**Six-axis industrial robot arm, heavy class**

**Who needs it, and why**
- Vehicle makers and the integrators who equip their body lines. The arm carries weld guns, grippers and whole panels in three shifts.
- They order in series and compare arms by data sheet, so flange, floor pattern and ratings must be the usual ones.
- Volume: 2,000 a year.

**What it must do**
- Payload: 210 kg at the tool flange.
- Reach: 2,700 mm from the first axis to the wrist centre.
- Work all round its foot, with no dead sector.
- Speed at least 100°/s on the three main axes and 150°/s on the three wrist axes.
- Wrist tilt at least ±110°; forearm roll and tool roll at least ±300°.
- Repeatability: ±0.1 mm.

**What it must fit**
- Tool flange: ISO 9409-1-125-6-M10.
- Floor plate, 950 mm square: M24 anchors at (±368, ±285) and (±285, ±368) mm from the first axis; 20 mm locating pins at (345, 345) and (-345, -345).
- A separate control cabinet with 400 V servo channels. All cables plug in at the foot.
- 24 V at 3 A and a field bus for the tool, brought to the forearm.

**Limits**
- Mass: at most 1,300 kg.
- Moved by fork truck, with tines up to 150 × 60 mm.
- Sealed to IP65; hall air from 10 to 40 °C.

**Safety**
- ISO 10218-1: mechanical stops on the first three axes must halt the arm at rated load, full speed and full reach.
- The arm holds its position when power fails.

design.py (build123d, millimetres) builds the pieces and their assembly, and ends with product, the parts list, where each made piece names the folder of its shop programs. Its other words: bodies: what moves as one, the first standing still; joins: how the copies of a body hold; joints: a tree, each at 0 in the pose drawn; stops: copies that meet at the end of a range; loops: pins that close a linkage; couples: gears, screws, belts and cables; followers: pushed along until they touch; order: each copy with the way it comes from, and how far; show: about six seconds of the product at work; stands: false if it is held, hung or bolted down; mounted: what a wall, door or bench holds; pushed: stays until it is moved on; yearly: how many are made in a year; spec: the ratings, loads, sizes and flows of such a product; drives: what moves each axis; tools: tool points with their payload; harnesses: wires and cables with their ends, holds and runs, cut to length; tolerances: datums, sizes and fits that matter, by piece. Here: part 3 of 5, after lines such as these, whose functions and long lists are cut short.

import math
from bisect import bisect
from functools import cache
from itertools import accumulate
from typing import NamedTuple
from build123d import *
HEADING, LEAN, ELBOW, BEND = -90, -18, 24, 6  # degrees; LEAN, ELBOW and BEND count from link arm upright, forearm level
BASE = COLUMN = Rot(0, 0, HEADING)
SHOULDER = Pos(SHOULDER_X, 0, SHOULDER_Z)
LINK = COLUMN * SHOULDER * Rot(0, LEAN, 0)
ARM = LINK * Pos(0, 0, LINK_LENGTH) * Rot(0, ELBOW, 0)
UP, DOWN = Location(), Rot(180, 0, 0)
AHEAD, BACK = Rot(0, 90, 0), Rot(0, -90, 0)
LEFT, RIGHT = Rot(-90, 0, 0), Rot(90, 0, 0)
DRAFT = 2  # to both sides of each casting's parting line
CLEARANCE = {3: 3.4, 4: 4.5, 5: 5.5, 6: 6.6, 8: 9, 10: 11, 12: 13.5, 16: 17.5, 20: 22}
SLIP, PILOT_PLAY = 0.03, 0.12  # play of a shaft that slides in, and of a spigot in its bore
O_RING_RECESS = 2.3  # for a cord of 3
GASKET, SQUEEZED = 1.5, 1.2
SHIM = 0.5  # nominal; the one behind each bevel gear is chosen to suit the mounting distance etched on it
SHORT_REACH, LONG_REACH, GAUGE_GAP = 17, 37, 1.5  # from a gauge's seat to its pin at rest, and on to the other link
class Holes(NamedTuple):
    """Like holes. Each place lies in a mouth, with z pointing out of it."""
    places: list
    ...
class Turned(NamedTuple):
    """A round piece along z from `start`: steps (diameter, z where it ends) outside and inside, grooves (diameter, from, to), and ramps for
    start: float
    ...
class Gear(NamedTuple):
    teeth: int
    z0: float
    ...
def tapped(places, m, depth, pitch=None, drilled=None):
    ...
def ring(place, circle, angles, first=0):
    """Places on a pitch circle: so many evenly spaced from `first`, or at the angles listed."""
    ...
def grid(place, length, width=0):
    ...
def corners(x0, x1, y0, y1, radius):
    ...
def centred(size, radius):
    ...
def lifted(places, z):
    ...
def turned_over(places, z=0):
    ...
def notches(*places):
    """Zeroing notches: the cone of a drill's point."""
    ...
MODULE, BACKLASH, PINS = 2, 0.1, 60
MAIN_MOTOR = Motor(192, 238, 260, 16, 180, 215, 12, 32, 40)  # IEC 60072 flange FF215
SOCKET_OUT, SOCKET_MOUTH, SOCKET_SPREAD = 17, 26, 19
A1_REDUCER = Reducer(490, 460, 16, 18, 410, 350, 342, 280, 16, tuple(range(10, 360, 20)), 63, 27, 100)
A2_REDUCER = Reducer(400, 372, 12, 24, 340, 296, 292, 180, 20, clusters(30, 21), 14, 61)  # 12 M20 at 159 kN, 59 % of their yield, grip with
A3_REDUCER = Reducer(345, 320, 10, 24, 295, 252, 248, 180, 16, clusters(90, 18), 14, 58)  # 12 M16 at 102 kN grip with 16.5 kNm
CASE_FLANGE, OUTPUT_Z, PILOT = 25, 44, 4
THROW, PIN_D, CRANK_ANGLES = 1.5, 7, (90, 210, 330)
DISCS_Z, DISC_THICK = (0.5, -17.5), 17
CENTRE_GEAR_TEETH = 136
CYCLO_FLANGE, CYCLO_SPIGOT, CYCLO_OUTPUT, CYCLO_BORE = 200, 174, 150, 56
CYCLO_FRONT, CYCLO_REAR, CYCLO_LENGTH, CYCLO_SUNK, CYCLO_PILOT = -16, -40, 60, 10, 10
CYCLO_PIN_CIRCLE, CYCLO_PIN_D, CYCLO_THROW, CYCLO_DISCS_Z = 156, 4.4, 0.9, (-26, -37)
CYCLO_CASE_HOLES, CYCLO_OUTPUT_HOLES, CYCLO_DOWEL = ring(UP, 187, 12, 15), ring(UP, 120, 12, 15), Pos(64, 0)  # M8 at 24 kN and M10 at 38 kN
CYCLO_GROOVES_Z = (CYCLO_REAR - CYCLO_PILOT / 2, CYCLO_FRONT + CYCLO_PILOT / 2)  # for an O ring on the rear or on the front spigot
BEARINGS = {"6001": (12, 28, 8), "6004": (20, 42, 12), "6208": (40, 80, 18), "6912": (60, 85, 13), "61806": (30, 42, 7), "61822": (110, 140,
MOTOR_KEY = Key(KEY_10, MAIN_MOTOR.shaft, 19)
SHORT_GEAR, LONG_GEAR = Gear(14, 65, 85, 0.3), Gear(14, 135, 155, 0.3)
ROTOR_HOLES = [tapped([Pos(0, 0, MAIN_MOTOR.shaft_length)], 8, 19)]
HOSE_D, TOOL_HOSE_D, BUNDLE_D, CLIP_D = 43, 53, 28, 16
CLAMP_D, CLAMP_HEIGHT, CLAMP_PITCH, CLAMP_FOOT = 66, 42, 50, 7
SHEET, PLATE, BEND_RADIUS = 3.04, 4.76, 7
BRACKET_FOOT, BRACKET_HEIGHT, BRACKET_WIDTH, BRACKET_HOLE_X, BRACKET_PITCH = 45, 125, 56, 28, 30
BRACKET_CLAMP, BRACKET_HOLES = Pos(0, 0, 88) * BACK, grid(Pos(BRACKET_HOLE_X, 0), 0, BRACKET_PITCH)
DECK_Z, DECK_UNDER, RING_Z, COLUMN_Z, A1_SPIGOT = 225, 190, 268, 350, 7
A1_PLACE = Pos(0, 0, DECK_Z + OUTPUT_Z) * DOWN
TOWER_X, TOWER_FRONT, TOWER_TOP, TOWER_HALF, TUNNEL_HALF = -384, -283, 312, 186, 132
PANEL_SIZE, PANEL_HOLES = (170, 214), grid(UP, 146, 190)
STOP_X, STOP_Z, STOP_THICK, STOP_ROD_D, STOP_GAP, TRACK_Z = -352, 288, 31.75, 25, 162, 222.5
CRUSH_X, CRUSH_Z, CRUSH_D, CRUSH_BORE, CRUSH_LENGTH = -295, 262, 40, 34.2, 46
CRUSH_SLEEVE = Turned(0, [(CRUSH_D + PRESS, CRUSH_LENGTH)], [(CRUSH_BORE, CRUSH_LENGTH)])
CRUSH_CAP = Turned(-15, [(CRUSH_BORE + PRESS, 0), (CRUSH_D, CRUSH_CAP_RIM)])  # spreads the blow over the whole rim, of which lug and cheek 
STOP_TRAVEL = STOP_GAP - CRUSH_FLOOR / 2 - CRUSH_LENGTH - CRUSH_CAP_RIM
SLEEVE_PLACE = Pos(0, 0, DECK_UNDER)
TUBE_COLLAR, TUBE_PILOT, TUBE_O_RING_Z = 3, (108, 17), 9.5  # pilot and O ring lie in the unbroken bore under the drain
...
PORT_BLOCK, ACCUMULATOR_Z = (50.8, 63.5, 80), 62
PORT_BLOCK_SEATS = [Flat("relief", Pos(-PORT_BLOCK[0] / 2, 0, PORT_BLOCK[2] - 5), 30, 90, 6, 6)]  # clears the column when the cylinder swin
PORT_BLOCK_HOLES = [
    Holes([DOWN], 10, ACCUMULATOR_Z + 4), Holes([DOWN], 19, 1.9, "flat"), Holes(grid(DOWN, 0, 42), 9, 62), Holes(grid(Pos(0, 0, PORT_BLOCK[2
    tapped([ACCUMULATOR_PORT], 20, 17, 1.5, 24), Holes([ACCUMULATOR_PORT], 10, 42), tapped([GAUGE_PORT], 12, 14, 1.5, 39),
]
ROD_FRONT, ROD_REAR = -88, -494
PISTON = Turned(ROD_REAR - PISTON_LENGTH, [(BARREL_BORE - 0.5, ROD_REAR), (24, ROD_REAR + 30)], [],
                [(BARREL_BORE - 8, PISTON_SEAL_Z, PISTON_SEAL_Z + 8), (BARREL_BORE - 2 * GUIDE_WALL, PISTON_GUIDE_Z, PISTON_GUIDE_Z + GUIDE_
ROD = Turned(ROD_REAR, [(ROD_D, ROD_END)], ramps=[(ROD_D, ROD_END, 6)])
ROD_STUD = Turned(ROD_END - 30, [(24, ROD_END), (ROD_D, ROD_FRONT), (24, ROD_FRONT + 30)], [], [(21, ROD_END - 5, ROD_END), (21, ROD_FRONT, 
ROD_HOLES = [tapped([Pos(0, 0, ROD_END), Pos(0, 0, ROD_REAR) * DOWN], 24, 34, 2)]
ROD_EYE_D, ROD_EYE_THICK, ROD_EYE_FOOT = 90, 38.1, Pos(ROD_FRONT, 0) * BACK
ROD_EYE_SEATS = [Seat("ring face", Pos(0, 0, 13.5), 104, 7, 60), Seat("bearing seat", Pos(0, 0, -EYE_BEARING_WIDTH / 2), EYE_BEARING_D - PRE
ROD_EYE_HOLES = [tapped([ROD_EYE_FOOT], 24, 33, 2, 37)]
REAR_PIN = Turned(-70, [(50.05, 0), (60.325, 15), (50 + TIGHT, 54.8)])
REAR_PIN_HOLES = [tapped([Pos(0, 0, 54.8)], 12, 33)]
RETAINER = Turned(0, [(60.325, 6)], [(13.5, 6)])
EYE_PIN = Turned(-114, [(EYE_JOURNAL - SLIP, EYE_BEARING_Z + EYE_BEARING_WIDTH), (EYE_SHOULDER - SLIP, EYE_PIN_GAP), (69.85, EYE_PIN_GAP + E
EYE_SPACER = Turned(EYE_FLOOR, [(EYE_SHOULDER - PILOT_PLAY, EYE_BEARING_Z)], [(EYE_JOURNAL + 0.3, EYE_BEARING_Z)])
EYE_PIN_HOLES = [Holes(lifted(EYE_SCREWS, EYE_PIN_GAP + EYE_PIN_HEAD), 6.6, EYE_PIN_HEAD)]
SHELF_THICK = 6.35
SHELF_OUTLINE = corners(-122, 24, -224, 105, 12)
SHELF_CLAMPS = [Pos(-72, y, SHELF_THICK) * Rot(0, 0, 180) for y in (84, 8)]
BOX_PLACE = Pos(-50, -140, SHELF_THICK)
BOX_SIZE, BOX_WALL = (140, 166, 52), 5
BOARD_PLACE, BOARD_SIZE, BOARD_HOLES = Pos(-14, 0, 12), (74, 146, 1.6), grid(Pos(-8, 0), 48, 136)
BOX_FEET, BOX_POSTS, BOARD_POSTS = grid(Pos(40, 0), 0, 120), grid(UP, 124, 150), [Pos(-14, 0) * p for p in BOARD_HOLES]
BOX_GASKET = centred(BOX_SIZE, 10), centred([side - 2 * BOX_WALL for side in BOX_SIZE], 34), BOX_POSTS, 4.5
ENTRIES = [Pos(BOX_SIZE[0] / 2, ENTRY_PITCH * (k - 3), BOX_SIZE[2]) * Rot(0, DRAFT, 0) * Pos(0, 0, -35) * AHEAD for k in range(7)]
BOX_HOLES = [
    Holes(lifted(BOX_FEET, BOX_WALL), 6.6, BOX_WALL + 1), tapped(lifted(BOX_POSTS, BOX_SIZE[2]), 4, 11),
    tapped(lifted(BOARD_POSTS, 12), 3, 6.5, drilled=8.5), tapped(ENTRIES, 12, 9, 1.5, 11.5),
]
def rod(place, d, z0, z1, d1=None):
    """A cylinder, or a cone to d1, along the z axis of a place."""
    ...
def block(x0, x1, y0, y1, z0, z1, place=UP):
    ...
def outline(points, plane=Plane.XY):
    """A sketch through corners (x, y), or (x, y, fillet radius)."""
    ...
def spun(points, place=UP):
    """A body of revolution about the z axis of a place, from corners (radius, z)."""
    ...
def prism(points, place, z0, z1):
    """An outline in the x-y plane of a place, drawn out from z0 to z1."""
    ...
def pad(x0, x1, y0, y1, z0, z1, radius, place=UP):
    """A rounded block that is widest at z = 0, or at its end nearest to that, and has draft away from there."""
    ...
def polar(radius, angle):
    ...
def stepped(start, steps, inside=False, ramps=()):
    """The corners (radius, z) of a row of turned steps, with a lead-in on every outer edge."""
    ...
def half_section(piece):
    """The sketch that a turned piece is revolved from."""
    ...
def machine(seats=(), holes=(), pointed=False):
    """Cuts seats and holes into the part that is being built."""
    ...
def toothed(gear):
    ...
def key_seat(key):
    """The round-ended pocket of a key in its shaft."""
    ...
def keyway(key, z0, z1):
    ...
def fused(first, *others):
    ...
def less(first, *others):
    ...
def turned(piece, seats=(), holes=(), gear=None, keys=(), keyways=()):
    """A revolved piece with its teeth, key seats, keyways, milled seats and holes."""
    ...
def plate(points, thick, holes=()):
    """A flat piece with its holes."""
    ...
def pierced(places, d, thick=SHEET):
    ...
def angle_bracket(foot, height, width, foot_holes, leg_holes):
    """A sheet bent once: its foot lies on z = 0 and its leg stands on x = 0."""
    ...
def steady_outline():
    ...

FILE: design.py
def make_shaft_steady():
    with BuildPart() as steady:
        extrude(steady_outline(), STEADY_THICK / 2, both=True)
        machine(STEADY_SEATS, STEADY_HOLES)
    return steady.part


def make_steady_sleeve():
    return turned(STEADY_SLEEVE)


def lug_body():
    """The lug as cast: a curved foot, the tongue, and a neck that swells into a round nose."""
    parting, level, r = Plane(LUG_PARTING), LUG_PARTING.position.Z, LUG_NOSE_D / 2
    with BuildSketch(parting, mode=Mode.PRIVATE) as foot:
        Circle(LUG_RADII[1])
        Circle(LUG_RADII[0], mode=Mode.SUBTRACT)
        add(outline([(0, 0), polar(400, -LUG_SPAN / 2), polar(400, LUG_SPAN / 2)]), mode=Mode.INTERSECT)
        fillet(foot.vertices(), 12)
    with BuildSketch(Plane.XZ, mode=Mode.PRIVATE) as side:
        with Locations((LUG_NOSE, level)):
            Circle(r)
            Rectangle(58, 35, align=(Align.MAX, Align.CENTER))
        fillet(side.vertices().group_by(Axis.X)[1], 24)
    plan = outline([(LUG_NOSE + x, s * (LUG_HALF - x * math.tan(math.radians(LUG_TAPER)))) for s in (-1, 1) for x in (40, -70)[::s]], parting)
    with BuildPart() as lug:
        extrude(plan, r + 1, both=True, taper=DRAFT)
        extrude(side.sketch, 50, both=True, mode=Mode.INTERSECT)
        extrude(foot.sketch, LUG_THICK + 1.5 - level, taper=DRAFT)
        extrude(foot.sketch, -LUG_STOCK - level, taper=DRAFT)
        add(pad(TONGUE_X - LUG_STOCK, 249, -SCALLOP / 2 - LUG_STOCK, SCALLOP / 2 + LUG_STOCK, -TONGUE_HIGH - level, 0, 3, LUG_PARTING))
    return lug.part


def make_stop_lug():
    body = lug_body()
    with BuildPart() as lug:
        add(body)
        machine(LUG_SEATS, LUG_HOLES)
    return lug.part


def make_trailing_stop():
    with BuildPart() as stop:
        extrude(outline(STOP_OUTLINE), STOP_THICK, dir=(0, 0, 1))
        machine(STOP_SEATS, STOP_HOLES)
    return stop.part


def make_crush_sleeve():
    return turned(CRUSH_SLEEVE)


def make_crush_cap():
    return turned(CRUSH_CAP)


def make_stop_rod():
    return turned(STOP_ROD)


def tower_lid_holes():
    block_foot = Pos(GAUGE_BLOCK_PLACE.position.X, 0, TOWER_LID)
    return [pierced(lifted(TOWER_SCREWS, -TOWER_TOP), 6.6, TOWER_LID), tapped([block_foot * p for p in GAUGE_BLOCK_SCREWS], 6, 9)]


def make_tower_lid():
    return plate(TOWER_LID_OUTLINE, TOWER_LID, tower_lid_holes())


def make_shoulder_buffer():
    return turned(SHOULDER_BUFFER)


def make_elbow_buffer():
    return turned(ELBOW_BUFFER)


def make_connector_panel():
    with BuildPart() as panel:
        extrude(outline(centred(PANEL_SIZE, 10)), PLATE)
        add(prism(centred((36, 112), 4), POWER_SOCKET, 0, PLATE), mode=Mode.SUBTRACT)
        holes = (PANEL_HOLES + TRAY_SCREWS, 6.6), (grid(POWER_SOCKET, 32, 130), 4.8), ([DATA_SOCKET, TOOL_SOCKET], 25.4), ([EARTH_STUD], 8.4)
        machine(holes=[pierced(places, d, PLATE) for places, d in holes])
    return panel.part


def make_cable_tray():
    return angle_bracket(BRACKET_FOOT, TRAY_LENGTH, BRACKET_WIDTH, BRACKET_HOLES, grid(TRAY_CLAMP, CLAMP_PITCH))


def make_hose_bracket():
    return angle_bracket(BRACKET_FOOT, BRACKET_HEIGHT, BRACKET_WIDTH, BRACKET_HOLES, grid(BRACKET_CLAMP, CLAMP_PITCH))


def shelf_holes():
    threaded = [p for place in SHELF_CLAMPS for p in grid(place, CLAMP_PITCH)] + [BOX_PLACE * p for p in BOX_FEET]
    return [pierced(SHELF_HOLES, 9, SHELF_THICK), tapped(threaded, 6, 9)]


def make_shelf():
    return plate(SHELF_OUTLINE, SHELF_THICK, shelf_holes())


def make_hatch_cover():
    return plate(centred(HATCH_SIZE, 14), SHEET, [pierced(HATCH_HOLES, 6.6), pierced([HATCH_GLAND], SPLIT_GLAND + 0.4)])


def converter_box_body():
    """The box as it leaves the die: open side up, with posts for lid and board."""
    length, width, high = BOX_SIZE
    rim = Pos(0, 0, high)
    with BuildPart() as box:
        add(pad(-length / 2, length / 2, -width / 2, width / 2, -high, 0, 10, rim))
        room = pad(BOX_WALL - length / 2, length / 2 - BOX_WALL, BOX_WALL - width / 2, width / 2 - BOX_WALL, BOX_WALL - high, 0, 6, rim)
        add(less(room, *(rod(p, 17.5, 0, high + 1, 14) for p in BOX_POSTS)), mode=Mode.SUBTRACT)
        add([rod(p, 8.5, 2, BOARD_PLACE.position.Z, 7) for p in BOARD_POSTS])
    return box.part


def make_converter_box():
    with BuildPart() as box:
        add(converter_box_body())
        machine(holes=BOX_HOLES)
    return box.part


def make_box_lid():
    return plate(centred(BOX_SIZE, 10), SHEET, [pierced(BOX_POSTS, 4.5)])


def gasket(points, window, places, d):
    """A frame of rubber sheet with its screw holes."""
    with BuildPart() as frame:
        extrude(outline(points), GASKET, dir=(0, 0, 1))
        extrude(outline(window), GASKET, dir=(0, 0, 1), mode=Mode.SUBTRACT)
        machine(holes=[pierced(places, d, GASKET)])
    return frame.part


def flat_ring(outside, inside, places, d, thick):
    with BuildPart() as part:
        with BuildSketch():
            Circle(outside / 2)
            Circle(inside / 2, mode=Mode.SUBTRACT)
        extrude(amount=thick)
        machine(holes=[pierced(places, d, thick)])
    return part.part


def make_box_gasket():
    return gasket(*BOX_GASKET)


def make_hatch_gasket():
    return gasket(*HATCH_GASKET)


def make_oval_gasket():
    return gasket(*OVAL_GASKET)


def make_drum_gasket():
    return flat_ring(*DRUM_GASKET, GASKET)


def make_bearing_retainer():
    return flat_ring(*BEARING_RETAINER, SHEET)


def make_pressure_ring():
    return flat_ring(*PRESSURE_RING, PRESSURE_RING_THICK)


def make_idler_bridge():
    return plate(IDLER_BRIDGE, PLATE, IDLER_BRIDGE_HOLES)


def make_converter_board():
    return plate(centred(BOARD_SIZE, 3), BOARD_SIZE[2], [pierced(BOARD_HOLES, 3.2, BOARD_SIZE[2])])


def block_pockets():
    return [spun([(0, -54), (20.5, -54, 6), (22.5, 4), (0, 4)], place) for place in ring(Pos(0, 0, BLOCK_FRONT), 152, (48, 90, 132, 228, 270, 312))]


def make_bearing_block():
    with BuildPart() as bearing_block:
        revolve(half_section(BLOCK), Axis.Z)
        add(block_pockets(), mode=Mode.SUBTRACT)
        machine(BLOCK_SEATS, BLOCK_HOLES)
    return bearing_block.part


def make_wrist_housing():
    return turned(HOUSING, HOUSING_SEATS, HOUSING_HOLES + COLLAR_THREADS)


def collar_shell():
    with BuildPart() as shell:
        revolve(outline(COLLAR_SECTION, Plane.XZ), Axis.Z)
        split(bisect_by=Plane.YZ.offset(0.3))
    return shell.part


def make_collar_half():
    with BuildPart() as collar:
        add(collar_shell())
        machine(holes=COLLAR_HOLES)
    return collar.part


def make_coupling():
    return turned(COUPLING, holes=COUPLING_HOLES, keyways=[(PINION_KEY, 0, 50)])


def make_long_coupling():
    return turned(LONG_COUPLING, holes=LONG_COUPLING_HOLES, keyways=[(PINION_KEY, 0, 90)])


def make_drive_tube():
    with BuildPart() as drive_tube:
        with BuildSketch():
            Circle(DRIVE_TUBE_D / 2)
            Circle(DRIVE_TUBE_D / 2 - DRIVE_TUBE_WALL, mode=Mode.SUBTRACT)
        extrude(amount=DRIVE_TUBE_LENGTH)
    return drive_tube.part


def make_shaft_end():
    return turned(SHAFT_END, keys=[SHAFT_END_KEY])


def make_a4_pinion_shaft():
    return turned(A4_PINION, gear=A4_PINION_GEAR, keys=[PINION_KEY])


def make_a5_pinion_shaft():
    return turned(A5_PINION, gear=A5_PINION_GEAR, keys=[PINION_KEY])


def make_bearing_spacer():
    return turned(SPACER)


def make_a4_wheel():
    return turned(A4_WHEEL, gear=A4_WHEEL_GEAR, keys=[A4_WHEEL_KEY])


def make_a5_wheel():
    return turned(A5_WHEEL, gear=A5_WHEEL_GEAR, keyways=[(TUBE_KEYS[0], A5_WHEEL.start, A5_WHEEL_GEAR.z1)])


def make_a5_tube():
    return turned(TUBE, keys=TUBE_KEYS)


def make_centre_shaft():
    return turned(CENTRE_SHAFT, keys=CENTRE_SHAFT_KEYS)


def make_cross_shaft():
    return turned(CROSS_SHAFT, keys=CROSS_SHAFT_KEYS)


def make_cheek_gear():
    return turned(CHEEK_GEAR, gear=CHEEK_GEAR_TEETH, keyways=[(CROSS_SHAFT_KEYS[1], CHEEK_GEAR_TEETH.z0, CHEEK_GEAR_TEETH.z1)])


def make_idler():
    return turned(IDLER, gear=IDLER_TEETH)


def make_idler_pin():
    return turned(IDLER_PIN)


def make_trunnion():
    return turned(TRUNNION, holes=TRUNNION_HOLES)


def make_bearing_cartridge():
    return turned(CARTRIDGE, holes=CARTRIDGE_HOLES)


def make_tool_flange():
    return turned(FLANGE, holes=FLANGE_HOLES + FLANGE_NOTCH)


def make_cylinder_eye():
    return turned(CYLINDER_EYE, CYLINDER_EYE_SEATS, CYLINDER_EYE_HOLES)


def make_cylinder_cap():
    return turned(CAP, holes=CAP_HOLES)


def make_barrel():
    return turned(BARREL)


def make_cylinder_head():
    return turned(CYLINDER_HEAD, CYLINDER_HEAD_SEATS, CYLINDER_HEAD_HOLES)


def make_port_block():
    with BuildPart() as port_block:
        Box(*PORT_BLOCK, align=(Align.CENTER, Align.CENTER, Align.MIN))
        machine(PORT_BLOCK_SEATS, PORT_BLOCK_HOLES)
    return port_block.part


def make_piston():
    return turned(PISTON)

def make_piston_rod():
    return turned(ROD, holes=ROD_HOLES)


def make_rod_stud():
    return turned(ROD_STUD)


def rod_eye_outline():
    """Ring and shank as cut from the plate, with stock on the foot."""
    with BuildSketch(mode=Mode.PRIVATE) as drawn:
        Circle(ROD_EYE_D / 2)
        Rectangle(3 - ROD_FRONT, 44, align=(Align.MAX, Align.CENTER))
        fillet(drawn.vertices().group_by(Axis.X)[1], 20)
        Circle(32, mode=Mode.SUBTRACT)
    return drawn.sketch.face()


def make_rod_eye():
    with BuildPart() as eye:
        extrude(rod_eye_outline(), ROD_EYE_THICK / 2, both=True)
        machine(ROD_EYE_SEATS, ROD_EYE_HOLES)
    return eye.part


def make_eye_spacer():
    return turned(EYE_SPACER)


def make_rear_pin():
    return turned(REAR_PIN, holes=REAR_PIN_HOLES)


def make_retainer():
    return turned(RETAINER)


def make_eye_pin():
    return turned(EYE_PIN, holes=EYE_PIN_HOLES)


# ================================================================ bought parts, to their catalogue sizes
def hexagon(across, z0, z1):
    return prism([polar(across / math.sqrt(3), a) for a in range(0, 360, 60)], UP, z0, z1)


def tube(outer, inner, z0, z1):
    return spun([(inner / 2, z0), (outer / 2, z0), (outer / 2, z1), (inner / 2, z1)])


def make_screw(m, length):
    head, key = {3: (5.5, 2.5), 4: (7, 3), 5: (8.5, 4), 6: (10, 5), 8: (13, 6), 10: (16, 8), 12: (18, 10), 16: (24, 14), 20: (30, 17)}[m]
    tip = min(0.6, m / 10)
    with BuildPart() as screw:
        revolve(outline([(0, -length), (m / 2 - tip, -length), (m / 2, tip - length), (m / 2, 0), (head / 2, 0), (head / 2, 0.9 * m), (0.44 * head, m), (0, m)], Plane.XZ), Axis.Z)
        add(hexagon(key, 0.45 * m, m), mode=Mode.SUBTRACT)
    return screw.part


def make_button_screw(m, length):
    head, high = {5: (9.5, 2.75), 10: (17.5, 5.5)}[m]
    dome = [(head / 2, 0), (head / 2, 0.08 * m), (0.453 * head, 0.4 * high), (0.2 * head, high), (0, high)]
    return spun([(0, -length), (m / 2, -length), (m / 2, 0), *dome]) - hexagon(0.6 * m, 0.16 * m, m)


def make_set_screw():
    return spun([(0, -5), (2, -5), (2.5, -4.5), (2.5, 0), (0, 0)]) - hexagon(2.5, -2, 0)


def make_nut(m):
    across, high = {4: (7, 3.2), 6: (10, 5.2), 8: (13, 6.8)}[m]
    return hexagon(across, 0, high) - rod(UP, m, 0, high)


def make_dowel(d, length):
    return spun([(0, 0), (0.4 * d, 0), (d / 2, d / 10), (d / 2, length - d / 10), (0.4 * d, length), (0, length)])


def make_key(size):
    with BuildPart() as key:
        with BuildSketch():
            SlotOverall(size[2], size[0])
        extrude(amount=size[1])
    return key.part


def make_bearing_ring(size, outer):
    bore, outside, width = BEARINGS[size]
    race = bore + 0.32 * (outside - bore)
    if outer:
        return spun([(race / 2 + 0.05, 0), *stepped(0, [(outside, width)]), (race / 2 + 0.05, width)])
    return spun([(race / 2, 0), *stepped(0, [(bore, width)], True), (race / 2, width)])


def make_lip_seal(shaft, bore, width):
    """Its lip and open side lie at z = 0, toward the oil."""
    r, outside = shaft / 2, bore / 2
    return spun([(r, 0), (r + 2.5, 0), (r + 3.5, width - 2), (outside - 2, width - 2), (outside - 2, 0), (outside, 0), (outside, width), (r + 1.5, width), (r, 2)])


def make_centre_seal():
    """A sealing ring for needle bearings; its lip faces +z."""
    return spun([(9.2, 0), (11.5, 0), (11.5, 3), (10.5, 3), (10.5, 1), (9.9, 1), (9.3, 3), (8.4, 3)])


def make_circlip(outside, inside, thick, half_gap=None):
    half_gap = half_gap or inside / 10
    return tube(outside, inside, 0, thick) - block(0, outside, -half_gap, half_gap, 0, thick)


def make_pinion_circlip():
    """DIN 471 for a 20 mm shaft: 2.6 wide at its back, it tapers to two lugs for the pliers."""
    lugs = [(11.1, s * 2.8) for s in (1, -1)]
    with BuildPart() as circlip:
        with BuildSketch():
            with Locations((-0.6, 0)):
                Circle(11.5)
            with Locations(*lugs):
                Circle(2)
                Circle(1, mode=Mode.SUBTRACT)
            Circle(9.5, mode=Mode.SUBTRACT)
            Rectangle(20, 2, align=(Align.MIN, Align.CENTER), mode=Mode.SUBTRACT)
        extrude(amount=1.2)
    return circlip.part


def make_o_ring(bore, cord):
    return Solid.make_torus((bore + cord) / 2, cord / 2)


def make_buffer_cap():
    r, (head, high) = BUFFER_BORE / 2 + 0.25, BUFFER_CAP
    return spun([(0, 0), (r - 1.5, 0), (r - 1.5, -6), (r - 0.7, -6), (r, -4), (r, 0), (head / 2, 0), (head / 2, high, 1), (0, high)])


def make_core_cap():
    r = CORE_CAP_D / 2 + 0.25
    return spun([(0, 0), (r - 1.5, 0), (r - 1.5, -9), (r - 0.7, -9), (r, -7), (r, 0), (18, 0), (17.5, 2.5, 2), (0, 3)])


def make_oil_plug():
    return spun([(0, -10), (6, -10), (6, 0), (8.5, 0), (8.5, 4, 1), (0, 4)]) - hexagon(6, -2, 5)


def make_drain_plug():
    return rod(UP, 12, -10, 0) - hexagon(6, -5, 0)


def make_zeroing_gauge(reach):
    """A cartridge with its cap on; the zeroing tool pushes the sprung pin out by up to 5 mm."""
    return spun([(0, -reach), (1.5, 1.5 - reach), (1.5, 5 - reach), (3, 5 - reach), (3, -6), (4, -6), (4, 0), (6, 0), (6, 4), (5, 4), (5, 10, 1), (0, 10)])


def make_gland(m, ways):
    """A cable gland; `ways` are the places and bores in its seal."""
    across, high = {12: (15, 22), 40: (44, 20)}[m]
    r = across / 2 + 1
    body = fused(spun([(0, -8), (m / 2, -8), (m / 2, 5.5), (r, 5.5), (r, high - 5), (m / 2, high), (0, high)]), hexagon(across, 0, 3.5))
    return less(body, *(rod(place, bore, -9, 30) for place, bore in ways))


def make_lock_nut(m, across, high):
    return hexagon(across, 0, high) - rod(UP, m, 0, high)


def make_hose_clamp(bore):
    """A hinged support for corrugated hose, shut; the hose runs along x."""
    with BuildPart() as clamp:
        extrude(outline(centred((CLAMP_PITCH + 18, 32), 6)), CLAMP_FOOT)
        add(block(-12, 12, -14, 14, CLAMP_FOOT, 16))
        add(spun([(bore / 2, -14, 2), (CLAMP_D / 2, -14, 3), (CLAMP_D / 2, 14, 3), (bore / 2, 14, 2)], Pos(0, 0, CLAMP_HEIGHT) * AHEAD))
        machine(holes=[pierced(grid(UP, CLAMP_PITCH), 6.6, CLAMP_FOOT)])
    return clamp.part


def make_p_clip():
    """A rubber-lined clip; the cables run along x."""
    with BuildPart() as clip:
        add([block(-7.5, 7.5, CLIP_LOOP.position.Y, 8, 0, 1.6), rod(CLIP_LOOP * AHEAD, 25, -7.5, 7.5)])
        add([rod(CLIP_LOOP * AHEAD, CLIP_D, -8, 8), rod(UP, 6.4, -1, 2)], mode=Mode.SUBTRACT)
    return clip.part


def make_power_socket():
    """A bulkhead housing of size 24 B with one contact module for each motor; the crimps lie potted in its back shell."""
    with BuildPart() as socket:
        extrude(outline(centred((44, 142), 5)), 5)
        extrude(outline(centred((42, 118), 6)), 29)
        extrude(outline(centred((34, 108), 4)), -BACK_SHELL)
        add(prism(centred((34, 108), 4), UP, 16, 30), mode=Mode.SUBTRACT)
        machine(holes=[pierced(grid(UP, 32, 130), 4.5, 5), Holes([module * Pos(x, y, 16) for module in MODULES for x in (-9, 0, 9) for y in (-3.5, 3.5)], 3, 8)])
    return socket.part


def make_panel_socket():
    """An M23 socket with an M25 x 1.5 thread for the panel, and a potted back shell."""
    return spun([(0, -BACK_SHELL), (11.5, -BACK_SHELL, 1), (11.5, -18), (12.5, -18), (12.5, 0), (16, 0), (16, 4), (11.5, 4), (11.5, 24), (9.5, 24), (9.5, 12), (0, 12)])


def make_accumulator():
    return spun([(3, -14), (10, -14), (10, 0), (19, 0), (19, 34), (54, 46, 30), (66, 98, 110), (67, 114), (66, 130, 110), (50, 184, 36), (14, 196), (14, 210, 2), (0, 210),
                 (0, 186), (10, 186), (42, 176, 30), (58, 114, 150), (46, 54, 24), (3, 40)])


def make_pressure_gauge():
    return fused(spun([(0, -11), (6, -11), (6, 0), (8, 0), (8, 12), (31.5, 12, 3), (31.5, 40, 1), (28.5, 40), (28.5, 38), (0, 38)]), hexagon(19, 0, 9))


def make_filling_valve():
    return fused(spun([(0, -11), (6, -11), (6, 8), (9, 8), (9, 26, 2), (0, 26)]), hexagon(19, 0, 8))


def make_wiper():
    r = ROD_D / 2
    return spun([(r + 1, 0.1), (23, 0.1), (23, 4.9), (r - 0.3, 4.9), (r - 0.3, 3.5)])


def make_guide_ring(bore, outside):
    """A strip, cut to length and curled into its groove."""
    return make_circlip(outside, bore, GUIDE_WIDTH - 0.2, 1)


def make_breather():
    return fused(spun([(0, -5), (2.5, -5), (2.5, 3), (3.5, 3), (2.5, 15, 1), (0, 15)]), hexagon(8, 0, 4))


# ---------------------------------------------------------------- servomotors: z = 0 is the flange face, the shaft points to +z
def motor_levels(motor):
    """Where stator, brake and resolver housing end."""
    return [-round(motor.length * share) for share in (0.52, 0.74, 0.94)]


def motor_housing(motor, z0, z1, less_side=0):
    """A length of the square housing, fluted at the corners for the screws."""
    half, flute = motor.side / 2 - less_side, motor.circle / 2 / math.sqrt(2) - 0.75 * motor.screw - 2
    quarter = [(half, flute - 8), (flute + 4, flute - 3), (flute - 3, flute + 4), (flute - 8, half)]
    return prism([(x * c - y * s, x * s + y * c) for c, s in ((1, 0), (0, 1), (-1, 0), (0, -1)) for x, y in quarter], UP, z0, z1)


def make_stator(motor):
    end = motor_levels(motor)[0]
    with BuildPart() as stator:
        add(prism(centred((motor.side, motor.side), 5), UP, -motor.flange, 0) & rod(UP, motor.corner, -motor.flange, 0))
        add([motor_housing(motor, -32, -motor.flange), motor_housing(motor, end, -32, 1.5), spun([(0, 0), *stepped(-2, [(motor.spigot - SLIP, 4)])[1:], (0, 4)])])
        add([rod(UP, motor.side / 2 + 1, end + 14, -30), rod(UP, motor.shaft + 8.06, end, 5)], mode=Mode.SUBTRACT)
        machine(holes=[Holes(ring(UP, motor.circle, 4, 45), CLEARANCE[motor.screw], motor.flange)])
    return stator.part


def make_brake(motor):
    top, end, _ = motor_levels(motor)
    with BuildPart() as brake:
        add(motor_housing(motor, end, top))
        add([rod(UP, motor.side * 0.6 + 2, top - 8.4, top), rod(UP, motor.shaft + 10, end, top)], mode=Mode.SUBTRACT)
    return brake.part


def make_resolver(motor):
    _, top, end = motor_levels(motor)
    with BuildPart() as resolver:
        add([motor_housing(motor, end, top, 1.5), spun([(0, end), (0.33 * motor.side, end), (0.32 * motor.side, -motor.length, 4), (0, -motor.length)])])
        add([make_screw(motor.screw // 2 + 2, 10).moved(place) for place in ring(Pos(0, 0, end) * DOWN, 0.8 * motor.side, 4, 45)])
        add(rod(UP, 42, top - 26, top), mode=Mode.SUBTRACT)
    return resolver.part


def make_rotor(motor, key):
    """Shaft, magnets, brake disc and resolver rotor."""
    stator, brake, _ = motor_levels(motor)
    journal = motor.shaft + 8
    steps = [(41, brake - 4), (journal, stator - 8.2), (motor.side * 0.6, stator - 0.2), (journal, stator + 14.1), (motor.side / 2, -30.1), (journal, 5), (motor.shaft - 0.02, motor.shaft_length)]
    return turned(Turned(brake - 24, steps), holes=ROTOR_HOLES if motor is MAIN_MOTOR else [], keys=[key])


def make_motor_socket(d):
    """An angled socket that swivels on the motor; its mouth faces +x."""
    return fused(rod(UP, d - 2, 0, SOCKET_OUT), spun([(0, -d / 2), (d / 2, -d / 2, 6), (d / 2, SOCKET_MOUTH), (0, SOCKET_MOUTH)], Pos(0, 0, SOCKET_OUT) * AHEAD))


# ---------------------------------------------------------------- reducers
def lobed_disc(circle, pin, throw, thick):
    """A cycloidal disc with one lobe fewer than the ring has pins."""
    def point(t):
        x, y = circle / 2 * math.cos(t) - throw * math.cos(PINS * t), circle / 2 * math.sin(t) - throw * math.sin(PINS * t)
        normal = Vector(circle / 2 * math.cos(t) - throw * PINS * math.cos(PINS * t), circle / 2 * math.sin(t) - throw * PINS * math.sin(PINS * t))
        return Vector(x, y, -thick / 2) - normal.normalized() * (pin / 2 + 0.2)

    lobes = [Edge.make_spline([point(math.tau * (k + j / 12) / (PINS - 1)) for j in range(13)]) for k in range(PINS - 1)]
    return Solid.extrude(Face(Wire(lobes)), (0, 0, thick))


def pin_bore(circle, pin, z0, z1):
    """The bore of a pin ring, with its pins standing half out of their grooves."""
    half, edges = math.degrees(pin / circle), []
    for a in range(0, 360, 360 // PINS):
        edges += [Edge.make_three_point_arc(polar(circle / 2, a - half), polar((circle - pin) / 2, a), polar(circle / 2, a + half)),
                  Edge.make_line(polar(circle / 2, a + half), polar(circle / 2, a + 360 / PINS - half))]
    return Solid.extrude(Pos(0, 0, z0) * Face(Wire(edges)), (0, 0, z1 - z0))


def cranks(size):
    return ring(UP, MODULE * (size.sun + size.planet), CRANK_ANGLES)


def posts(size):
    return ring(UP, 0.6 * size.pin_circle, [a + 60 for a in CRANK_ANGLES])


def carrier_holes(size):
    return [tapped(ring(Pos(0, 0, OUTPUT_Z), size.output_circle, size.output_angles), size.output_screw, 29, drilled=30), Holes([Pos(110, 0, OUTPUT_Z)], 10, 13)]


def make_reducer_case(size):
    r, race = size.spigot / 2, size.output / 2 + 12
    inside = [(race, 38), (race, 10), (100, 10), (100, -27), (race, -27)]
    with BuildPart() as case:
        if size is A1_REDUCER:
            top, low = DECK_Z + OUTPUT_Z - COLUMN_Z, DECK_Z + OUTPUT_Z - RING_Z
            revolve(outline([*inside, (race, top - A1_SPIGOT), (199.7, top - A1_SPIGOT), (199.98, top - A1_SPIGOT + 0.6), (199.98, top), (243.5, top), (245, top + 1.5), (245, low), (r, low), (r, 38)], Plane.XZ), Axis.Z)
            add([prism(corners(222, 260, -SCALLOP / 2, SCALLOP / 2, 12), Rot(0, 0, a), low - 37, low) for a in range(0, 360, 360 // size.screws)], mode=Mode.SUBTRACT)
            machine(holes=[Holes(ring(Pos(0, 0, low), size.circle, size.screws, 10), CLEARANCE[size.screw], low - top), notches(A1_NOTCH)])
        else:
            groove = [(r - 0.02, -10), (r - 2.4, -10), (r - 2.4, -6), (r - 0.02, -6)]
            flange = stepped(0, [(size.flange, CASE_FLANGE)])
            revolve(outline([*inside, (race, -50), (r - 6, -50), (r - 6, -14), (r - 1, -14), (r - 0.02, -13), *groove, (r - 0.02, 0), *flange, (r, CASE_FLANGE), (r, 38)], Plane.XZ), Axis.Z)
            machine(holes=[Holes(ring(Pos(0, 0, CASE_FLANGE), size.circle, size.screws, 7.5), CLEARANCE[size.screw], CASE_FLANGE)])
        add(pin_bore(size.pin_circle, PIN_D, -28, 11), mode=Mode.SUBTRACT)
    return case.part


def make_carrier(size):
    r, seat, bore = size.output / 2 - 0.02, size.output / 2 - 6, size.bore / 2
    with BuildPart() as carrier:
        revolve(outline([(bore, 10), (seat, 10), (seat, 30.1), (r, 30.1), (r, OUTPUT_Z - 1), (r - 1, OUTPUT_Z), (bore, OUTPUT_Z)], Plane.XZ), Axis.Z)
        add([rod(p, 50, -27, 10) for p in posts(size)])
        revolve(outline([(bore or 22, -50), (r, -50), (r, -47.1), (seat, -47.1), (seat, -27), (bore or 22, -27)], Plane.XZ), Axis.Z)
        add([rod(p, 28.06, -51, 16.1) for p in cranks(size)], mode=Mode.SUBTRACT)
        machine(holes=carrier_holes(size))
    return carrier.part


def make_main_bearing(size):
    return tube(size.output + 24, size.output - 11.9, 0, 20)


def make_output_seal(size):
    lip, outside = size.output / 2 - 0.8, size.output / 2 + 12
    return spun([(lip, 30.5), (lip + 3.3, 30.5), (lip + 4.3, 36), (outside - 2, 36), (outside - 2, 30.5), (outside, 30.5), (outside, 38), (lip + 2.3, 38), (lip, 32.5)])


def make_crank(size):
    with BuildPart() as crank:
        add(toothed(Gear(size.planet, -68, -52, 0 if size is A1_REDUCER else -SHORT_GEAR.shift)))
        add(rod(UP, 28, -52, 16))
        add([rod(Pos(side * THROW, 0, z), 40, -DISC_THICK / 2 - 0.4, DISC_THICK / 2 + 0.4) for side, z in zip((1, -1), DISCS_Z)])
    return crank.part


def make_disc(size):
    with BuildPart() as disc:
        add(lobed_disc(size.pin_circle, PIN_D, THROW, DISC_THICK))
        add([rod(UP, size.bore + 4 if size.bore else 44, -9, 9), *(rod(p, 40.06, -9, 9) for p in cranks(size)), *(rod(p, 52 + 2 * THROW, -9, 9) for p in posts(size))], mode=Mode.SUBTRACT)
    return disc.part


def make_centre_gear():
    with BuildPart() as gear:
        add([toothed(Gear(A1_REDUCER.sun, -69, -51)), rod(UP, 120, -95, -69), toothed(Gear(CENTRE_GEAR_TEETH, -90, -72, -SHORT_GEAR.shift)), rod(UP, 110, -111, -95)])
        add(rod(UP, A1_REDUCER.bore, -112, -50), mode=Mode.SUBTRACT)
    return gear.part


def make_cyclo_case():
    rear, front = CYCLO_REAR - CYCLO_PILOT, CYCLO_FRONT + CYCLO_PILOT
    steps = [(CYCLO_SPIGOT - 0.04, CYCLO_REAR), (CYCLO_FLANGE, CYCLO_FRONT), (CYCLO_SPIGOT - 0.04, front)]
    with BuildPart() as case:
        revolve(half_section(Turned(rear, steps, [(142.08, -13), (150.2, front)], [(170.2, z - 1.7, z + 1.7) for z in CYCLO_GROOVES_Z])), Axis.Z)
        add(pin_bore(CYCLO_PIN_CIRCLE, CYCLO_PIN_D, -42.5, -20.5), mode=Mode.SUBTRACT)
        machine(holes=[Holes(lifted(CYCLO_CASE_HOLES, CYCLO_FRONT), 9, 24)])
    return case.part


def make_cyclo_carrier():
    steps = [(CYCLO_OUTPUT - 0.04, -50.1), (142, -12.9), (CYCLO_OUTPUT - 0.04, 0)]
    with BuildPart() as carrier:
        revolve(half_section(Turned(-CYCLO_LENGTH, steps, [(72.06, 0)])), Axis.Z)
        add(rod(UP, 150, -42.5, -20.5), mode=Mode.SUBTRACT)
        add([rod(p, 17, -42.5, -20.5) for p in CYCLO_OUTPUT_HOLES])
        machine(holes=[Holes(CYCLO_OUTPUT_HOLES, 11, CYCLO_LENGTH), Holes(turned_over(CYCLO_OUTPUT_HOLES, -CYCLO_LENGTH), 17.5, CYCLO_SUNK), Holes([CYCLO_DOWEL], 6, 9)])
    return carrier.part


def make_cyclo_input():
    with BuildPart() as shaft:
        add([rod(UP, 72, -CYCLO_LENGTH, -2), *(rod(Pos(side * CYCLO_THROW, 0, z), 80, -5.4, 5.4) for side, z in zip((1, -1), CYCLO_DISCS_Z))])
        add([rod(UP, CYCLO_BORE, -61, 0), keyway(A4_WHEEL_KEY, -61, 0)], mode=Mode.SUBTRACT)
    return shaft.part


def make_cyclo_disc():
    with BuildPart() as disc:
        add(lobed_disc(CYCLO_PIN_CIRCLE, CYCLO_PIN_D, CYCLO_THROW, 10))
        add([rod(UP, 80.06, -6, 6), *(rod(p, 17.2 + 2 * CYCLO_THROW, -6, 6) for p in CYCLO_OUTPUT_HOLES)], mode=Mode.SUBTRACT)
    return disc.part


def bevel_gap(pair, radius, shift, cone):
    """The gap between two teeth: z runs from the apex along the pitch cone. `radius` is that of the back cone."""
    angle, m = math.radians(20), pair.module
    base, root, tip = radius * math.cos(angle), radius - m * (1.2 - shift), radius + m * (1.2 + shift)
    width, low = m * (math.pi / 2 - 2 * shift * math.tan(angle)) + BACKLASH, max(base, root)

    def flank(r, side, along):
        pressure = math.acos(min(1, base / r))
        x, y = polar(r, side * math.degrees(width / 2 / radius + math.tan(pressure) - pressure - math.tan(angle) + angle))
        return Vector(x - radius, y, cone) * (along / cone)

    wires = []
    for along in (cone - pair.face - 2, cone + 2):
        edges = [Edge.make_line(flank(r, -1, along), flank(r, 1, along)) for r in (root, tip)]
        for side in (-1, 1):
            edges.append(Edge.make_three_point_arc(*(flank(r, side, along) for r in (low, 0.6 * low + 0.4 * tip, tip))))
            if low > root:
                edges.append(Edge.make_line(flank(root, side, along), flank(low, side, along)))
        wires.append(Wire(edges))
    return Solid.make_loft(wires, ruled=True)


def make_bevel(name, part, hub, bore, key):
    """The pinion or wheel of a lapped bevel set, with its apex at the origin. A tooth of the pinion and a gap of the wheel face each other."""
    pair, mate = BEVELS[name], "wheel" if part == "pinion" else "pinion"
    teeth, shift = getattr(pair, part), pair.shift if part == "pinion" else -pair.shift
    r, h = pair.module * teeth / 2, pair.module * getattr(pair, mate) / 2
    cone = math.hypot(r, h)
    toe = 1 - pair.face / cone
    tip, rim = ((r + rise * pair.module * h / cone, h - rise * pair.module * r / cone) for rise in (shift + 1, shift - 1.6))
    steps = [p for (d, z), z0 in zip(hub, [rim[1], *(z for _, z in hub)]) for p in ((d / 2, z0), (d / 2, z))]
    x, y, _ = direction(PLACES[f"{name} bevel {part}"][0].inverse() * PLACES[f"{name} bevel {mate}"][0])
    first, gap = math.degrees(math.atan2(y, x)) + 180 / teeth * (part == "pinion"), bevel_gap(pair, r * cone / h, shift, cone)
    with BuildPart() as gear:
        revolve(outline([(bore / 2, toe * rim[1]), (toe * rim[0], toe * rim[1]), (toe * tip[0], toe * tip[1]), tip, rim, *steps, (bore / 2, hub[-1][1])], Plane.XZ), Axis.Z)
        add([gap.moved(Rot(0, 0, first + 360 * k / teeth) * Rot(0, math.degrees(math.atan2(r, h)), 0)) for k in range(teeth)], mode=Mode.SUBTRACT)
        add(keyway(key, 0, hub[-1][1]) if key.d == bore else key_seat(key), mode=Mode.SUBTRACT)
    return gear.part


# ================================================================ assembly: where each copy goes, on which body, and from where it comes
PLACES, BODIES, JOINS, JOINTS, COUPLES = {}, {"base": []}, [], [], []
PLUS_X, PLUS_Z, MINUS_Z = (1, 0, 0), (0, 0, 1), (0, 0, -1)


def point(place, x=0, y=0, z=0):
    return [round(v, 4) for v in (place * Pos(x, y, z)).position]


def direction(place, way=PLUS_Z):
    return [round(v, 7) for v in (place * Pos(*way)).position - place.position]


def copy_of(piece, body, place):
    PLACES.setdefault(piece, []).append(place)
    name = f"{piece}-{len(PLACES[piece])}"
    BODIES.setdefault(body, []).append(name)
    return name


def last(piece):
    return f"{piece}-{len(PLACES[piece])}"


def step(names, place, way=PLUS_Z, travel=150):
    """A step of the order; `way` is where the copies come from, in the axes of the place."""
    return {"put": names, "from": direction(place, way), "travel": travel}


def put(piece, body, places, way=PLUS_Z, travel=150, into=None):
    """Copies that go in at one step, pressed into another copy if that is named."""
    places = places if isinstance(places, list) else [places]
    names = [copy_of(piece, body, place) for place in places]
    JOINS.extend([name, into, "press"] for name in names if into)
    return step(names, places[0], way, travel)


def screws(m, length, body, places):
    return put(f"Screw M{m}x{length}", body, places, travel=length + 4)


def sealed_screws(m, length, body, places):
    return [put(f"Bonded seal M{m}", body, places, travel=10), screws(m, length, body, lifted(places, 1))]


def face_o_ring(piece, body, place):
    """An O ring in a recess under the face at that place."""
    return put(piece, body, place * Pos(0, 0, -O_RING_RECESS / 2), travel=20)


def group(name, steps, place, way=PLUS_Z, travel=300):
    return [{"group": name, "steps": steps}, step(["@" + name], place, way, travel)]


def key_in(key, body, place, shaft):
    return put(f"Key {key.size[0]}", body, place * key.place, travel=10, into=shaft)


def bearing(size, place, inner, outer, way=PLUS_Z, travel=100):
    """A rolling bearing; inner and outer are the (body, copy) that each ring is pressed on; a ring that floats names no copy."""
    rings = [copy_of(f"Bearing {size} {side}", body, place) for side, (body, _) in (("inner", inner), ("outer", outer))]
    JOINS.extend([name, seat, "press"] for name, (_, seat) in zip(rings, (inner, outer)) if seat)
    return step(rings, place, way, travel)


def hinge(name, on, moves, place, span=None):
    JOINTS.append({"name": name, "type": "hinge", "on": on, "moves": moves, "at": point(place), "axis": direction(place), **({"range": span} if span else {})})


def geared(name, on, place, drive, ratio, between, unit=False):
    """A body that turns about the z axis of a place, at a ratio to another joint."""
    hinge(name, on, name, place)
    COUPLES.append({"follows": name, "drive": drive, "ratio": ratio, "between": between, **({"unit": True} if unit else {})})


def meshed(teeth, turn, other, bearing_angle):
    """The turn at which a gear of `other` teeth meshes with one that stands at `turn`, seen from which it lies at that angle."""
    return bearing_angle + 180 + 180 / other - (turn - bearing_angle) * teeth / other


def motor_parts(axis, motor, body, place, turn, side, swivel):
    """A whole servomotor, with its sockets on the side at that angle, and its key."""
    kind, key = ("Main", MOTOR_KEY) if motor is MAIN_MOTOR else ("Wrist", WRIST_MOTOR_KEY)
    shaft, flank = place * Rot(0, 0, turn), place * Rot(0, 0, side) * Pos(motor.side / 2 - 1.5, 0, -round(0.84 * motor.length)) * AHEAD
    names = [copy_of(f"{kind} motor {part}", body, place) for part in ("stator", "brake", "resolver")] + [copy_of(f"{kind} motor rotor", f"{axis} rotor", shaft)]
    for part, y in (("power", SOCKET_SPREAD), ("signal", -SOCKET_SPREAD)):
        names.append(copy_of(f"{kind} motor {part} socket", body, flank * Pos(0, y) * Rot(0, 0, swivel)))
        SOCKETS[axis, part] = names[-1], PLACES[f"{kind} motor {part} socket"][-1]
    MOTORS[axis] = [names[0], names[3]]
    return [step(names, place), key_in(key, f"{axis} rotor", shaft, names[3])]


MOTORS, SOCKETS, CLAMPS = {}, {}, {}


def motor_screws(motor, body, place):
    return screws(motor.screw, 35 if motor is MAIN_MOTOR else 25, body, ring(place * Pos(0, 0, -motor.flange) * DOWN, motor.circle, 4, 45))


def main_drive(axis, body, place, turn, side, swivel=180):
    """A main motor gets its pinion on the bench, and goes in with it."""
    pinion, gear, length = ("Long pinion", LONG_GEAR, 130) if axis == "A3" else ("Short pinion", SHORT_GEAR, 60)
    shaft = place * Rot(0, 0, turn)
    bench = [*motor_parts(axis, MAIN_MOTOR, body, place, turn, side, swivel), put(pinion, f"{axis} rotor", shaft), *sealed_screws(8, length, f"{axis} rotor", [shaft * Pos(0, 0, gear.z1)])]
    return [*group(f"{axis} drive", bench, place, MINUS_Z, 420), motor_screws(MAIN_MOTOR, body, place)]


def sun_turn(size):
    return meshed(size.planet, 0, size.sun, CRANK_ANGLES[0] + 180)


def main_reducer(axis, size, place, housing, output, sense):
    """The parts of a main reducer; sense is the turn of carrier against case, about the reducer's z, for a degree of the axis."""
    names = [copy_of(f"{axis} reducer case", housing, place), copy_of(f"{axis} reducer carrier", output, place), copy_of(f"{axis} reducer seal", housing, place),
             *(copy_of(f"{axis} main bearing", housing, place * Pos(0, 0, z)) for z in (10, -47))]
    for k, crank in enumerate(cranks(size), 1):
        names.append(copy_of(f"{axis} crank", f"{axis} crank {k}", place * crank))
        geared(f"{axis} crank {k}", output, place * crank, f"{axis} disc 1", -1, [names[-1], f"{axis} disc-1"], True)
    for k, z in enumerate(DISCS_Z):
        throw = Pos(THROW * (-1) ** k, 0, z)
        names.append(copy_of(f"{axis} disc", f"{axis} disc {k + 1}", place * throw * Rot(0, 180 * k, 0)))
        geared(f"{axis} disc {k + 1}", f"{axis} crank 1", place * cranks(size)[0] * throw, axis, PINS * sense, [names[-1], names[0]], True)
    return names


def wrist_reducer(axis, place, housing, output):
    names = [copy_of("Wrist reducer case", housing, place), copy_of("Wrist reducer carrier", output, place), copy_of("Wrist reducer input", f"{axis} input", place)]
    geared(f"{axis} input", output, place, f"{axis} disc 1", -1, [names[2], f"Wrist reducer disc-{len(PLACES.get('Wrist reducer disc', [])) + 1}"], True)
    for k, z in enumerate(CYCLO_DISCS_Z):
        throw = place * Pos(CYCLO_THROW * (-1) ** k, 0, z)
        names.append(copy_of("Wrist reducer disc", f"{axis} disc {k + 1}", throw * Rot(0, 180 * k, 0)))
        geared(f"{axis} disc {k + 1}", f"{axis} input", throw, axis, PINS, [names[-1], names[0]], True)
    o_ring = put("Wrist O ring", housing, place * Pos(0, 0, CYCLO_GROOVES_Z[axis == "A5"]), PLUS_Z if axis == "A5" else MINUS_Z, 30)
    return group(f"{axis} unit", [step(names, place), o_ring], place)


def clamp(name, piece, body, place, length=16):
    steps = [put(piece, body, place, travel=20), screws(6, length, body, grid(place * Pos(0, 0, CLAMP_FOOT), CLAMP_PITCH))]
    CLAMPS[name] = {"by": last(piece), "at": point(place, z=CLAMP_HEIGHT), "along": direction(place, PLUS_X)}
    return steps


def bolted_clamp(name, piece, body, place):
    return [*clamp(name, piece, body, place, 20), put("Nut M6", body, turned_over(grid(place, CLAMP_PITCH), -PLATE), travel=12)]


def fittings(piece, body, frame, places):
    return [put(piece, body, frame * place, travel=16) for place in places]


def buffers(piece, cup, body, frame, places):
    """Each cup is screwed on through its foot, and then gets its cap."""
    return [entry for place in places for entry in (
        put(piece, body, frame * place, travel=16), put("Thread lock screw", body, frame * place * Pos(0, 0, BUFFER_FOOT), travel=80),
        put("Buffer cap", body, frame * place * Pos(0, 0, cup.outside[-1][1]), travel=16, into=last(piece)))]


def gauge(body, place, piece="Zeroing gauge"):
    return put(piece, body, place, travel=LONG_REACH + 4)


def bridged_screws(body, reducer):
    """The case screws of the A4 or A6 reducer, with the gauge's bridge under two of them."""
    places = lifted([reducer * p for p in CYCLO_CASE_HOLES], CYCLO_FRONT)
    feet = [places[0], places[-1]]
    return [screws(8, 40, body, places[1:-1]), put("Bridge spacer", body, feet, travel=12), put("Gauge bridge", body, reducer * BRIDGE, PLUS_X, 60),
            screws(8, 65, body, lifted(feet, BRIDGE_SPACER + BRIDGE_THICK)), gauge(body, reducer * BRIDGE * BRIDGE_GAUGE, "Short zeroing gauge")]


def bevel_shim(bore, body, place, z, way=MINUS_Z):
    """The shim between a bevel gear and the shoulder that lies z from its apex."""
    return put(f"Bevel shim {bore}", body, place * Pos(0, 0, z - SHIM), way, 50)

def base_steps():
    """The centre gear gets its bearing, and the A1 reducer its dowel, on the press. Both go into the column from below, and the base is bolted under them."""
    hinge("A1", "base", "column", BASE * Pos(0, 0, RING_Z), [-185, 185])
    reducer, size = BASE * A1_PLACE, A1_REDUCER
    case_screws = ring(COLUMN * Pos(0, 0, RING_Z) * DOWN, size.circle, size.screws, LUG_ANGLES[0])
    unit = [step(main_reducer("A1", size, reducer, "column", "base", 1), reducer), put("Dowel 10", "base", reducer * Pos(110, 0, OUTPUT_Z - 12), into="A1 reducer carrier-1")]
    # The centre gear comes loose with the reducer. Its bearing's outer ring slides into the column, and is bonded there with an oil-proof anaerobic retaining compound
    gear = [put("A1 centre gear", "A1 centre gear", reducer * Rot(0, 0, sun_turn(size))),
            bearing("61822", COLUMN * Pos(0, 0, 381) * DOWN, ("A1 centre gear", "A1 centre gear-1"), ("column", None), MINUS_Z)]
    JOINS.append([last("Bearing 61822 outer"), "Column-1", "glue"])
    geared("A1 centre gear", "column", reducer * Pos(0, 0, -103), "A1", 1 + PINS * size.planet / size.sun, ["A1 centre gear-1", "A1 crank-1"], True)
    slide = BASE * Pos(STOP_X, 0, STOP_Z) * RIGHT
    JOINTS.append({"name": "trailing stop", "type": "slide", "on": "base", "moves": "trailing stop", "at": point(slide), "axis": direction(slide), "range": [-STOP_TRAVEL, STOP_TRAVEL]})
    stop = slide * Pos(0, 0, -STOP_THICK / 2)
    trailing = [put("Trailing stop", "trailing stop", stop), put("Stop bush", "trailing stop", slide * Pos(0, 0, -STOP_BUSH[1] / 2), into="Trailing stop-1")]
    for seat in CRUSH_SEATS:
        trailing += [put("Crush sleeve", "trailing stop", stop * seat, into="Trailing stop-1"),
                     put("Crush cap", "trailing stop", stop * seat * Pos(0, 0, CRUSH_LENGTH), into=last("Crush sleeve"))]
    sleeve_holes = [BASE * SLEEVE_PLACE * p for p in SLEEVE_HOLES[0].places]
    stand = [
        put("Column", "column", COLUMN),
        put("Sleeve seal", "column", COLUMN * Pos(0, 0, 382), MINUS_Z, into="Column-1"),
        *group("centre gear", gear, reducer), face_o_ring("A1 O ring", "column", COLUMN * Pos(0, 0, COLUMN_Z + A1_SPIGOT) * DOWN),
        *group("A1 reducer", unit, reducer), screws(16, 110, "column", case_screws[len(LUG_ANGLES):]),
        put("Stop lug", "column", COLUMN * Pos(0, 0, RING_Z) * DOWN), screws(16, 130, "column", lifted(case_screws[:len(LUG_ANGLES)], LUG_THICK)),
        *group("base", [put("Base", "base", BASE), face_o_ring("Deck O ring", "base", BASE * Pos(0, 0, DECK_Z))], BASE, MINUS_Z, 400),
        screws(16, 60, "base", ring(BASE * SLEEVE_PLACE * DOWN, size.output_circle, size.output_angles)),
        *group("centre tube", [put("Centre tube", "base", BASE * SLEEVE_PLACE, into="Base-1"),
                               put("Tube O ring", "base", BASE * SLEEVE_PLACE * Pos(0, 0, TUBE_O_RING_Z), travel=220)], BASE, MINUS_Z, 450),
        put("Cable sleeve", "base", BASE * SLEEVE_PLACE, MINUS_Z, 450), put("Washer M6", "base", sleeve_holes, travel=20), screws(6, 16, "base", lifted(sleeve_holes, 1.6)),
    ]
    return [
        *group("stand", stand, BASE),
        *group("trailing stop", trailing, slide, (0, 1, 0), 95),
        put("Stop rod", "base", slide, travel=400, into="Base-1"),
        *group("tower lid", [put("Tower lid", "base", BASE * Pos(0, 0, TOWER_TOP)), put("Gauge block", "base", BASE * GAUGE_BLOCK_PLACE),
                             screws(6, 25, "base", [BASE * GAUGE_BLOCK_PLACE * p for p in GAUGE_BLOCK_HOLES[0].places])], BASE, (-1, 0, 0)),
        screws(6, 16, "base", lifted([BASE * p for p in TOWER_SCREWS], TOWER_LID)),
        gauge("base", BASE * GAUGE_BLOCK_PLACE * A1_GAUGE), *fittings("Drain plug", "base", BASE, [A1_DRAIN]),
    ]


def column_steps():
    hinge("A2", "column", "link arm", LINK * Pos(0, -A2_FACE) * LEFT, [-50 - LEAN, 85 - LEAN])
    reducer, size, shelf = COLUMN * A2_PLACE, A2_REDUCER, COLUMN * SHELF
    geared("A1 rotor", "column", COLUMN * A1_MOTOR, "A1 centre gear", -CENTRE_GEAR_TEETH / SHORT_GEAR.teeth, ["Short pinion-1", "A1 centre gear-1"])
    geared("A2 rotor", "column", COLUMN * A2_MOTOR, "A2 crank 1", -(1 / PINS + size.planet / size.sun), ["Short pinion-2", "A2 crank-1"])
    box = shelf * BOX_PLACE
    return [
        *clamp("column", "Cable clamp", "column", COLUMN * COLUMN_CLAMP),
        *(put("Pinion seal", "column", COLUMN * place * Pos(0, 0, 17) * DOWN, into="Column-1") for place in (A1_MOTOR, A2_MOTOR)),
        *main_drive("A1", "column", COLUMN * A1_MOTOR, meshed(CENTRE_GEAR_TEETH, sun_turn(A1_REDUCER) + A1_MOTOR_ANGLE, SHORT_GEAR.teeth, 0), 90),
        *sealed_reducer("A2", size, reducer, LINK * Pos(0, -A2_FACE) * RIGHT, "column", "link arm"),
        screws(12, 45, "column", ring(reducer * Pos(0, 0, CASE_FLANGE), size.circle, size.screws, 7.5)),
        *main_drive("A2", "column", COLUMN * A2_MOTOR, sun_turn(size) - LEAN, 180),
        *buffers("Shoulder buffer", SHOULDER_BUFFER, "column", COLUMN, A2_BUFFERS),
        *fittings("Oil plug", "column", COLUMN, COLUMN_PLUGS), gauge("column", COLUMN * SHOULDER * A2_GAUGE),
        *fittings("Drain plug", "column", COLUMN, [A2_DRAIN]), put("Shelf", "column", shelf, travel=40), screws(8, 20, "column", lifted([shelf * p for p in SHELF_HOLES], SHELF_THICK)),
        *clamp("tool shelf", "Tool hose clamp", "column", shelf * SHELF_CLAMPS[0]), *clamp("shelf", "Hose clamp", "column", shelf * SHELF_CLAMPS[1]),
        *group("converter", [
            put("Converter box", "column", box), *fittings("Gland M12", "column", box, ENTRIES), put("Converter board", "column", box * BOARD_PLACE),
            screws(3, 6, "column", lifted([box * BOARD_PLACE * p for p in BOARD_HOLES], BOARD_SIZE[2]))], box, travel=40),
        *sealed_screws(6, 12, "column", lifted([box * p for p in BOX_FEET], BOX_WALL)),
    ]


def sealed_reducer(axis, size, case, carrier, housing, output):
    """A2 and A3 stand a whole number of pin pitches from their zero, so all but the case is placed with the carrier."""
    parts = main_reducer(axis, size, carrier, housing, output, -1 if axis == "A2" else 1)
    PLACES[f"{axis} reducer case"] = [case]
    o_ring = {"put": [copy_of(f"{axis} O ring", housing, case * Pos(0, 0, -8))], "from": direction(case, MINUS_Z), "travel": 80}
    return group(f"{axis} reducer", [step(parts, case), o_ring], case)


def bracket_steps(name, place):
    bench = [put("Hose bracket", "link arm", place), *bolted_clamp(name, "Hose clamp", "link arm", place * BRACKET_CLAMP)]
    return [*group(f"{name} bracket", bench, place), screws(6, 12, "link arm", lifted([place * p for p in BRACKET_HOLES], PLATE))]


def arm_steps():
    """The link arm is craned onto A2; the forearm gets its drive on the bench and is then joined to the link arm."""
    hinge("A3", "link arm", "forearm", ARM * Pos(0, -A3_FACE) * LEFT, [-210 - ELBOW, 65 - ELBOW])
    reducer, size, steady = ARM * A3_PLACE, A3_REDUCER, ARM * STEADY
    geared("A3 rotor", "forearm", ARM * A3_MOTOR, "A3 crank 1", -(1 / PINS + size.planet / size.sun), ["Long pinion-1", "A3 crank-1"])
    bench = [
        put("Forearm", "forearm", ARM),
        {"put": [copy_of("Shaft steady", "forearm", steady)], "turn": {"at": point(steady), "axis": direction(steady * LEFT), "angle": 90},
         "path": [direction(ARM, (0, 10, 0)), direction(ARM, (480, 0, 0))]},
        put("Long dowel 6", "forearm", [steady * STEADY_SEAT * p * Pos(0, 0, -8) for p in STEADY_DOWELS], travel=45, into="Shaft steady-1"), screws(10, 50, "forearm", [steady * STEADY_FACE]),
        put("Stem seal", "forearm", ARM * Pos(0, -33) * LEFT, MINUS_Z, into="Forearm-1"),
        *sealed_reducer("A3", size, reducer, LINK * HEAD * Pos(0, 0, -OUTPUT_Z), "forearm", "link arm"),
        screws(10, 40, "forearm", ring(reducer * Pos(0, 0, CASE_FLANGE), size.circle, size.screws, 7.5)),
        *main_drive("A3", "forearm", ARM * A3_MOTOR, sun_turn(size) + ELBOW, 0, 135),
        *buffers("Elbow buffer", ELBOW_BUFFER, "forearm", ARM, A3_BUFFERS),
        *fittings("Oil plug", "forearm", ARM, [ARM_PLUG]), put("Core cap", "forearm", ARM * CORE_CAP, travel=16, into="Forearm-1"),
        put("Dowel 10", "link arm", LINK * HEAD * Pos(110, 0, -12), into="A3 reducer carrier-1"),
        *clamp("arm", "Hose clamp", "forearm", ARM * ARM_CLAMPS[0]), *clamp("tool arm", "Tool hose clamp", "forearm", ARM * ARM_CLAMPS[1]),
        put("P clip", "forearm", [ARM * p for p in ARM_CLIPS], travel=20), screws(6, 10, "forearm", lifted([ARM * p for p in ARM_CLIPS], 1.6)),
    ]
    return [
        put("Dowel 10", "link arm", LINK * HUB * Pos(110, 0, -12), into="A2 reducer carrier-1"),
        put("Link arm", "link arm", LINK, (0, -1, 0), 400), screws(A2_REDUCER.output_screw, 60, "link arm", [LINK * p for p in HUB_SCREWS]),
        *group("forearm", bench, reducer, MINUS_Z), screws(16, 55, "link arm", [LINK * p for p in HEAD_SCREWS]),
        *bracket_steps("hub", LINK * HUB_BRACKET), *bracket_steps("head", LINK * HEAD_BRACKET),
        *clamp("link low", "Tool hose clamp", "link arm", LINK * LINK_CLAMPS[0]), *clamp("link high", "Tool hose clamp", "link arm", LINK * LINK_CLAMPS[1]),
        gauge("link arm", LINK * A3_GAUGE),
    ]


def coupled(body, place, way, locked, piece="Coupling"):
    """A coupling, and set screws in the holes of the ends that are locked."""
    return [put(piece, body, place, way, 60), put("Set screw", body, [place * hole * Pos(0, 0, 14.49 - hole.position.Y) for hole in locked], travel=8)]


def cross_shaft_steps(body, place, housing):
    shaft = put("Cross shaft", body, place)
    name = shaft["put"][0]
    return [shaft, *(bearing("6004", place * Pos(0, 0, z), (body, name), ("fork", housing), way) for z, way in ((42, MINUS_Z), (POCKET_FLOOR - 12, PLUS_Z))),
            bevel_shim(15, body, place, BEVEL_SHOULDER), *(key_in(key, body, place, name) for key in CROSS_SHAFT_KEYS)]


def cover_steps(kind, face, places):
    return [put(f"{kind} gasket", "fork", face), put(f"{kind} cover", "fork", face * Pos(0, 0, SQUEEZED)), screws(6, 16, "fork", lifted([face * p for p in places], SQUEEZED + COVER_LAND))]
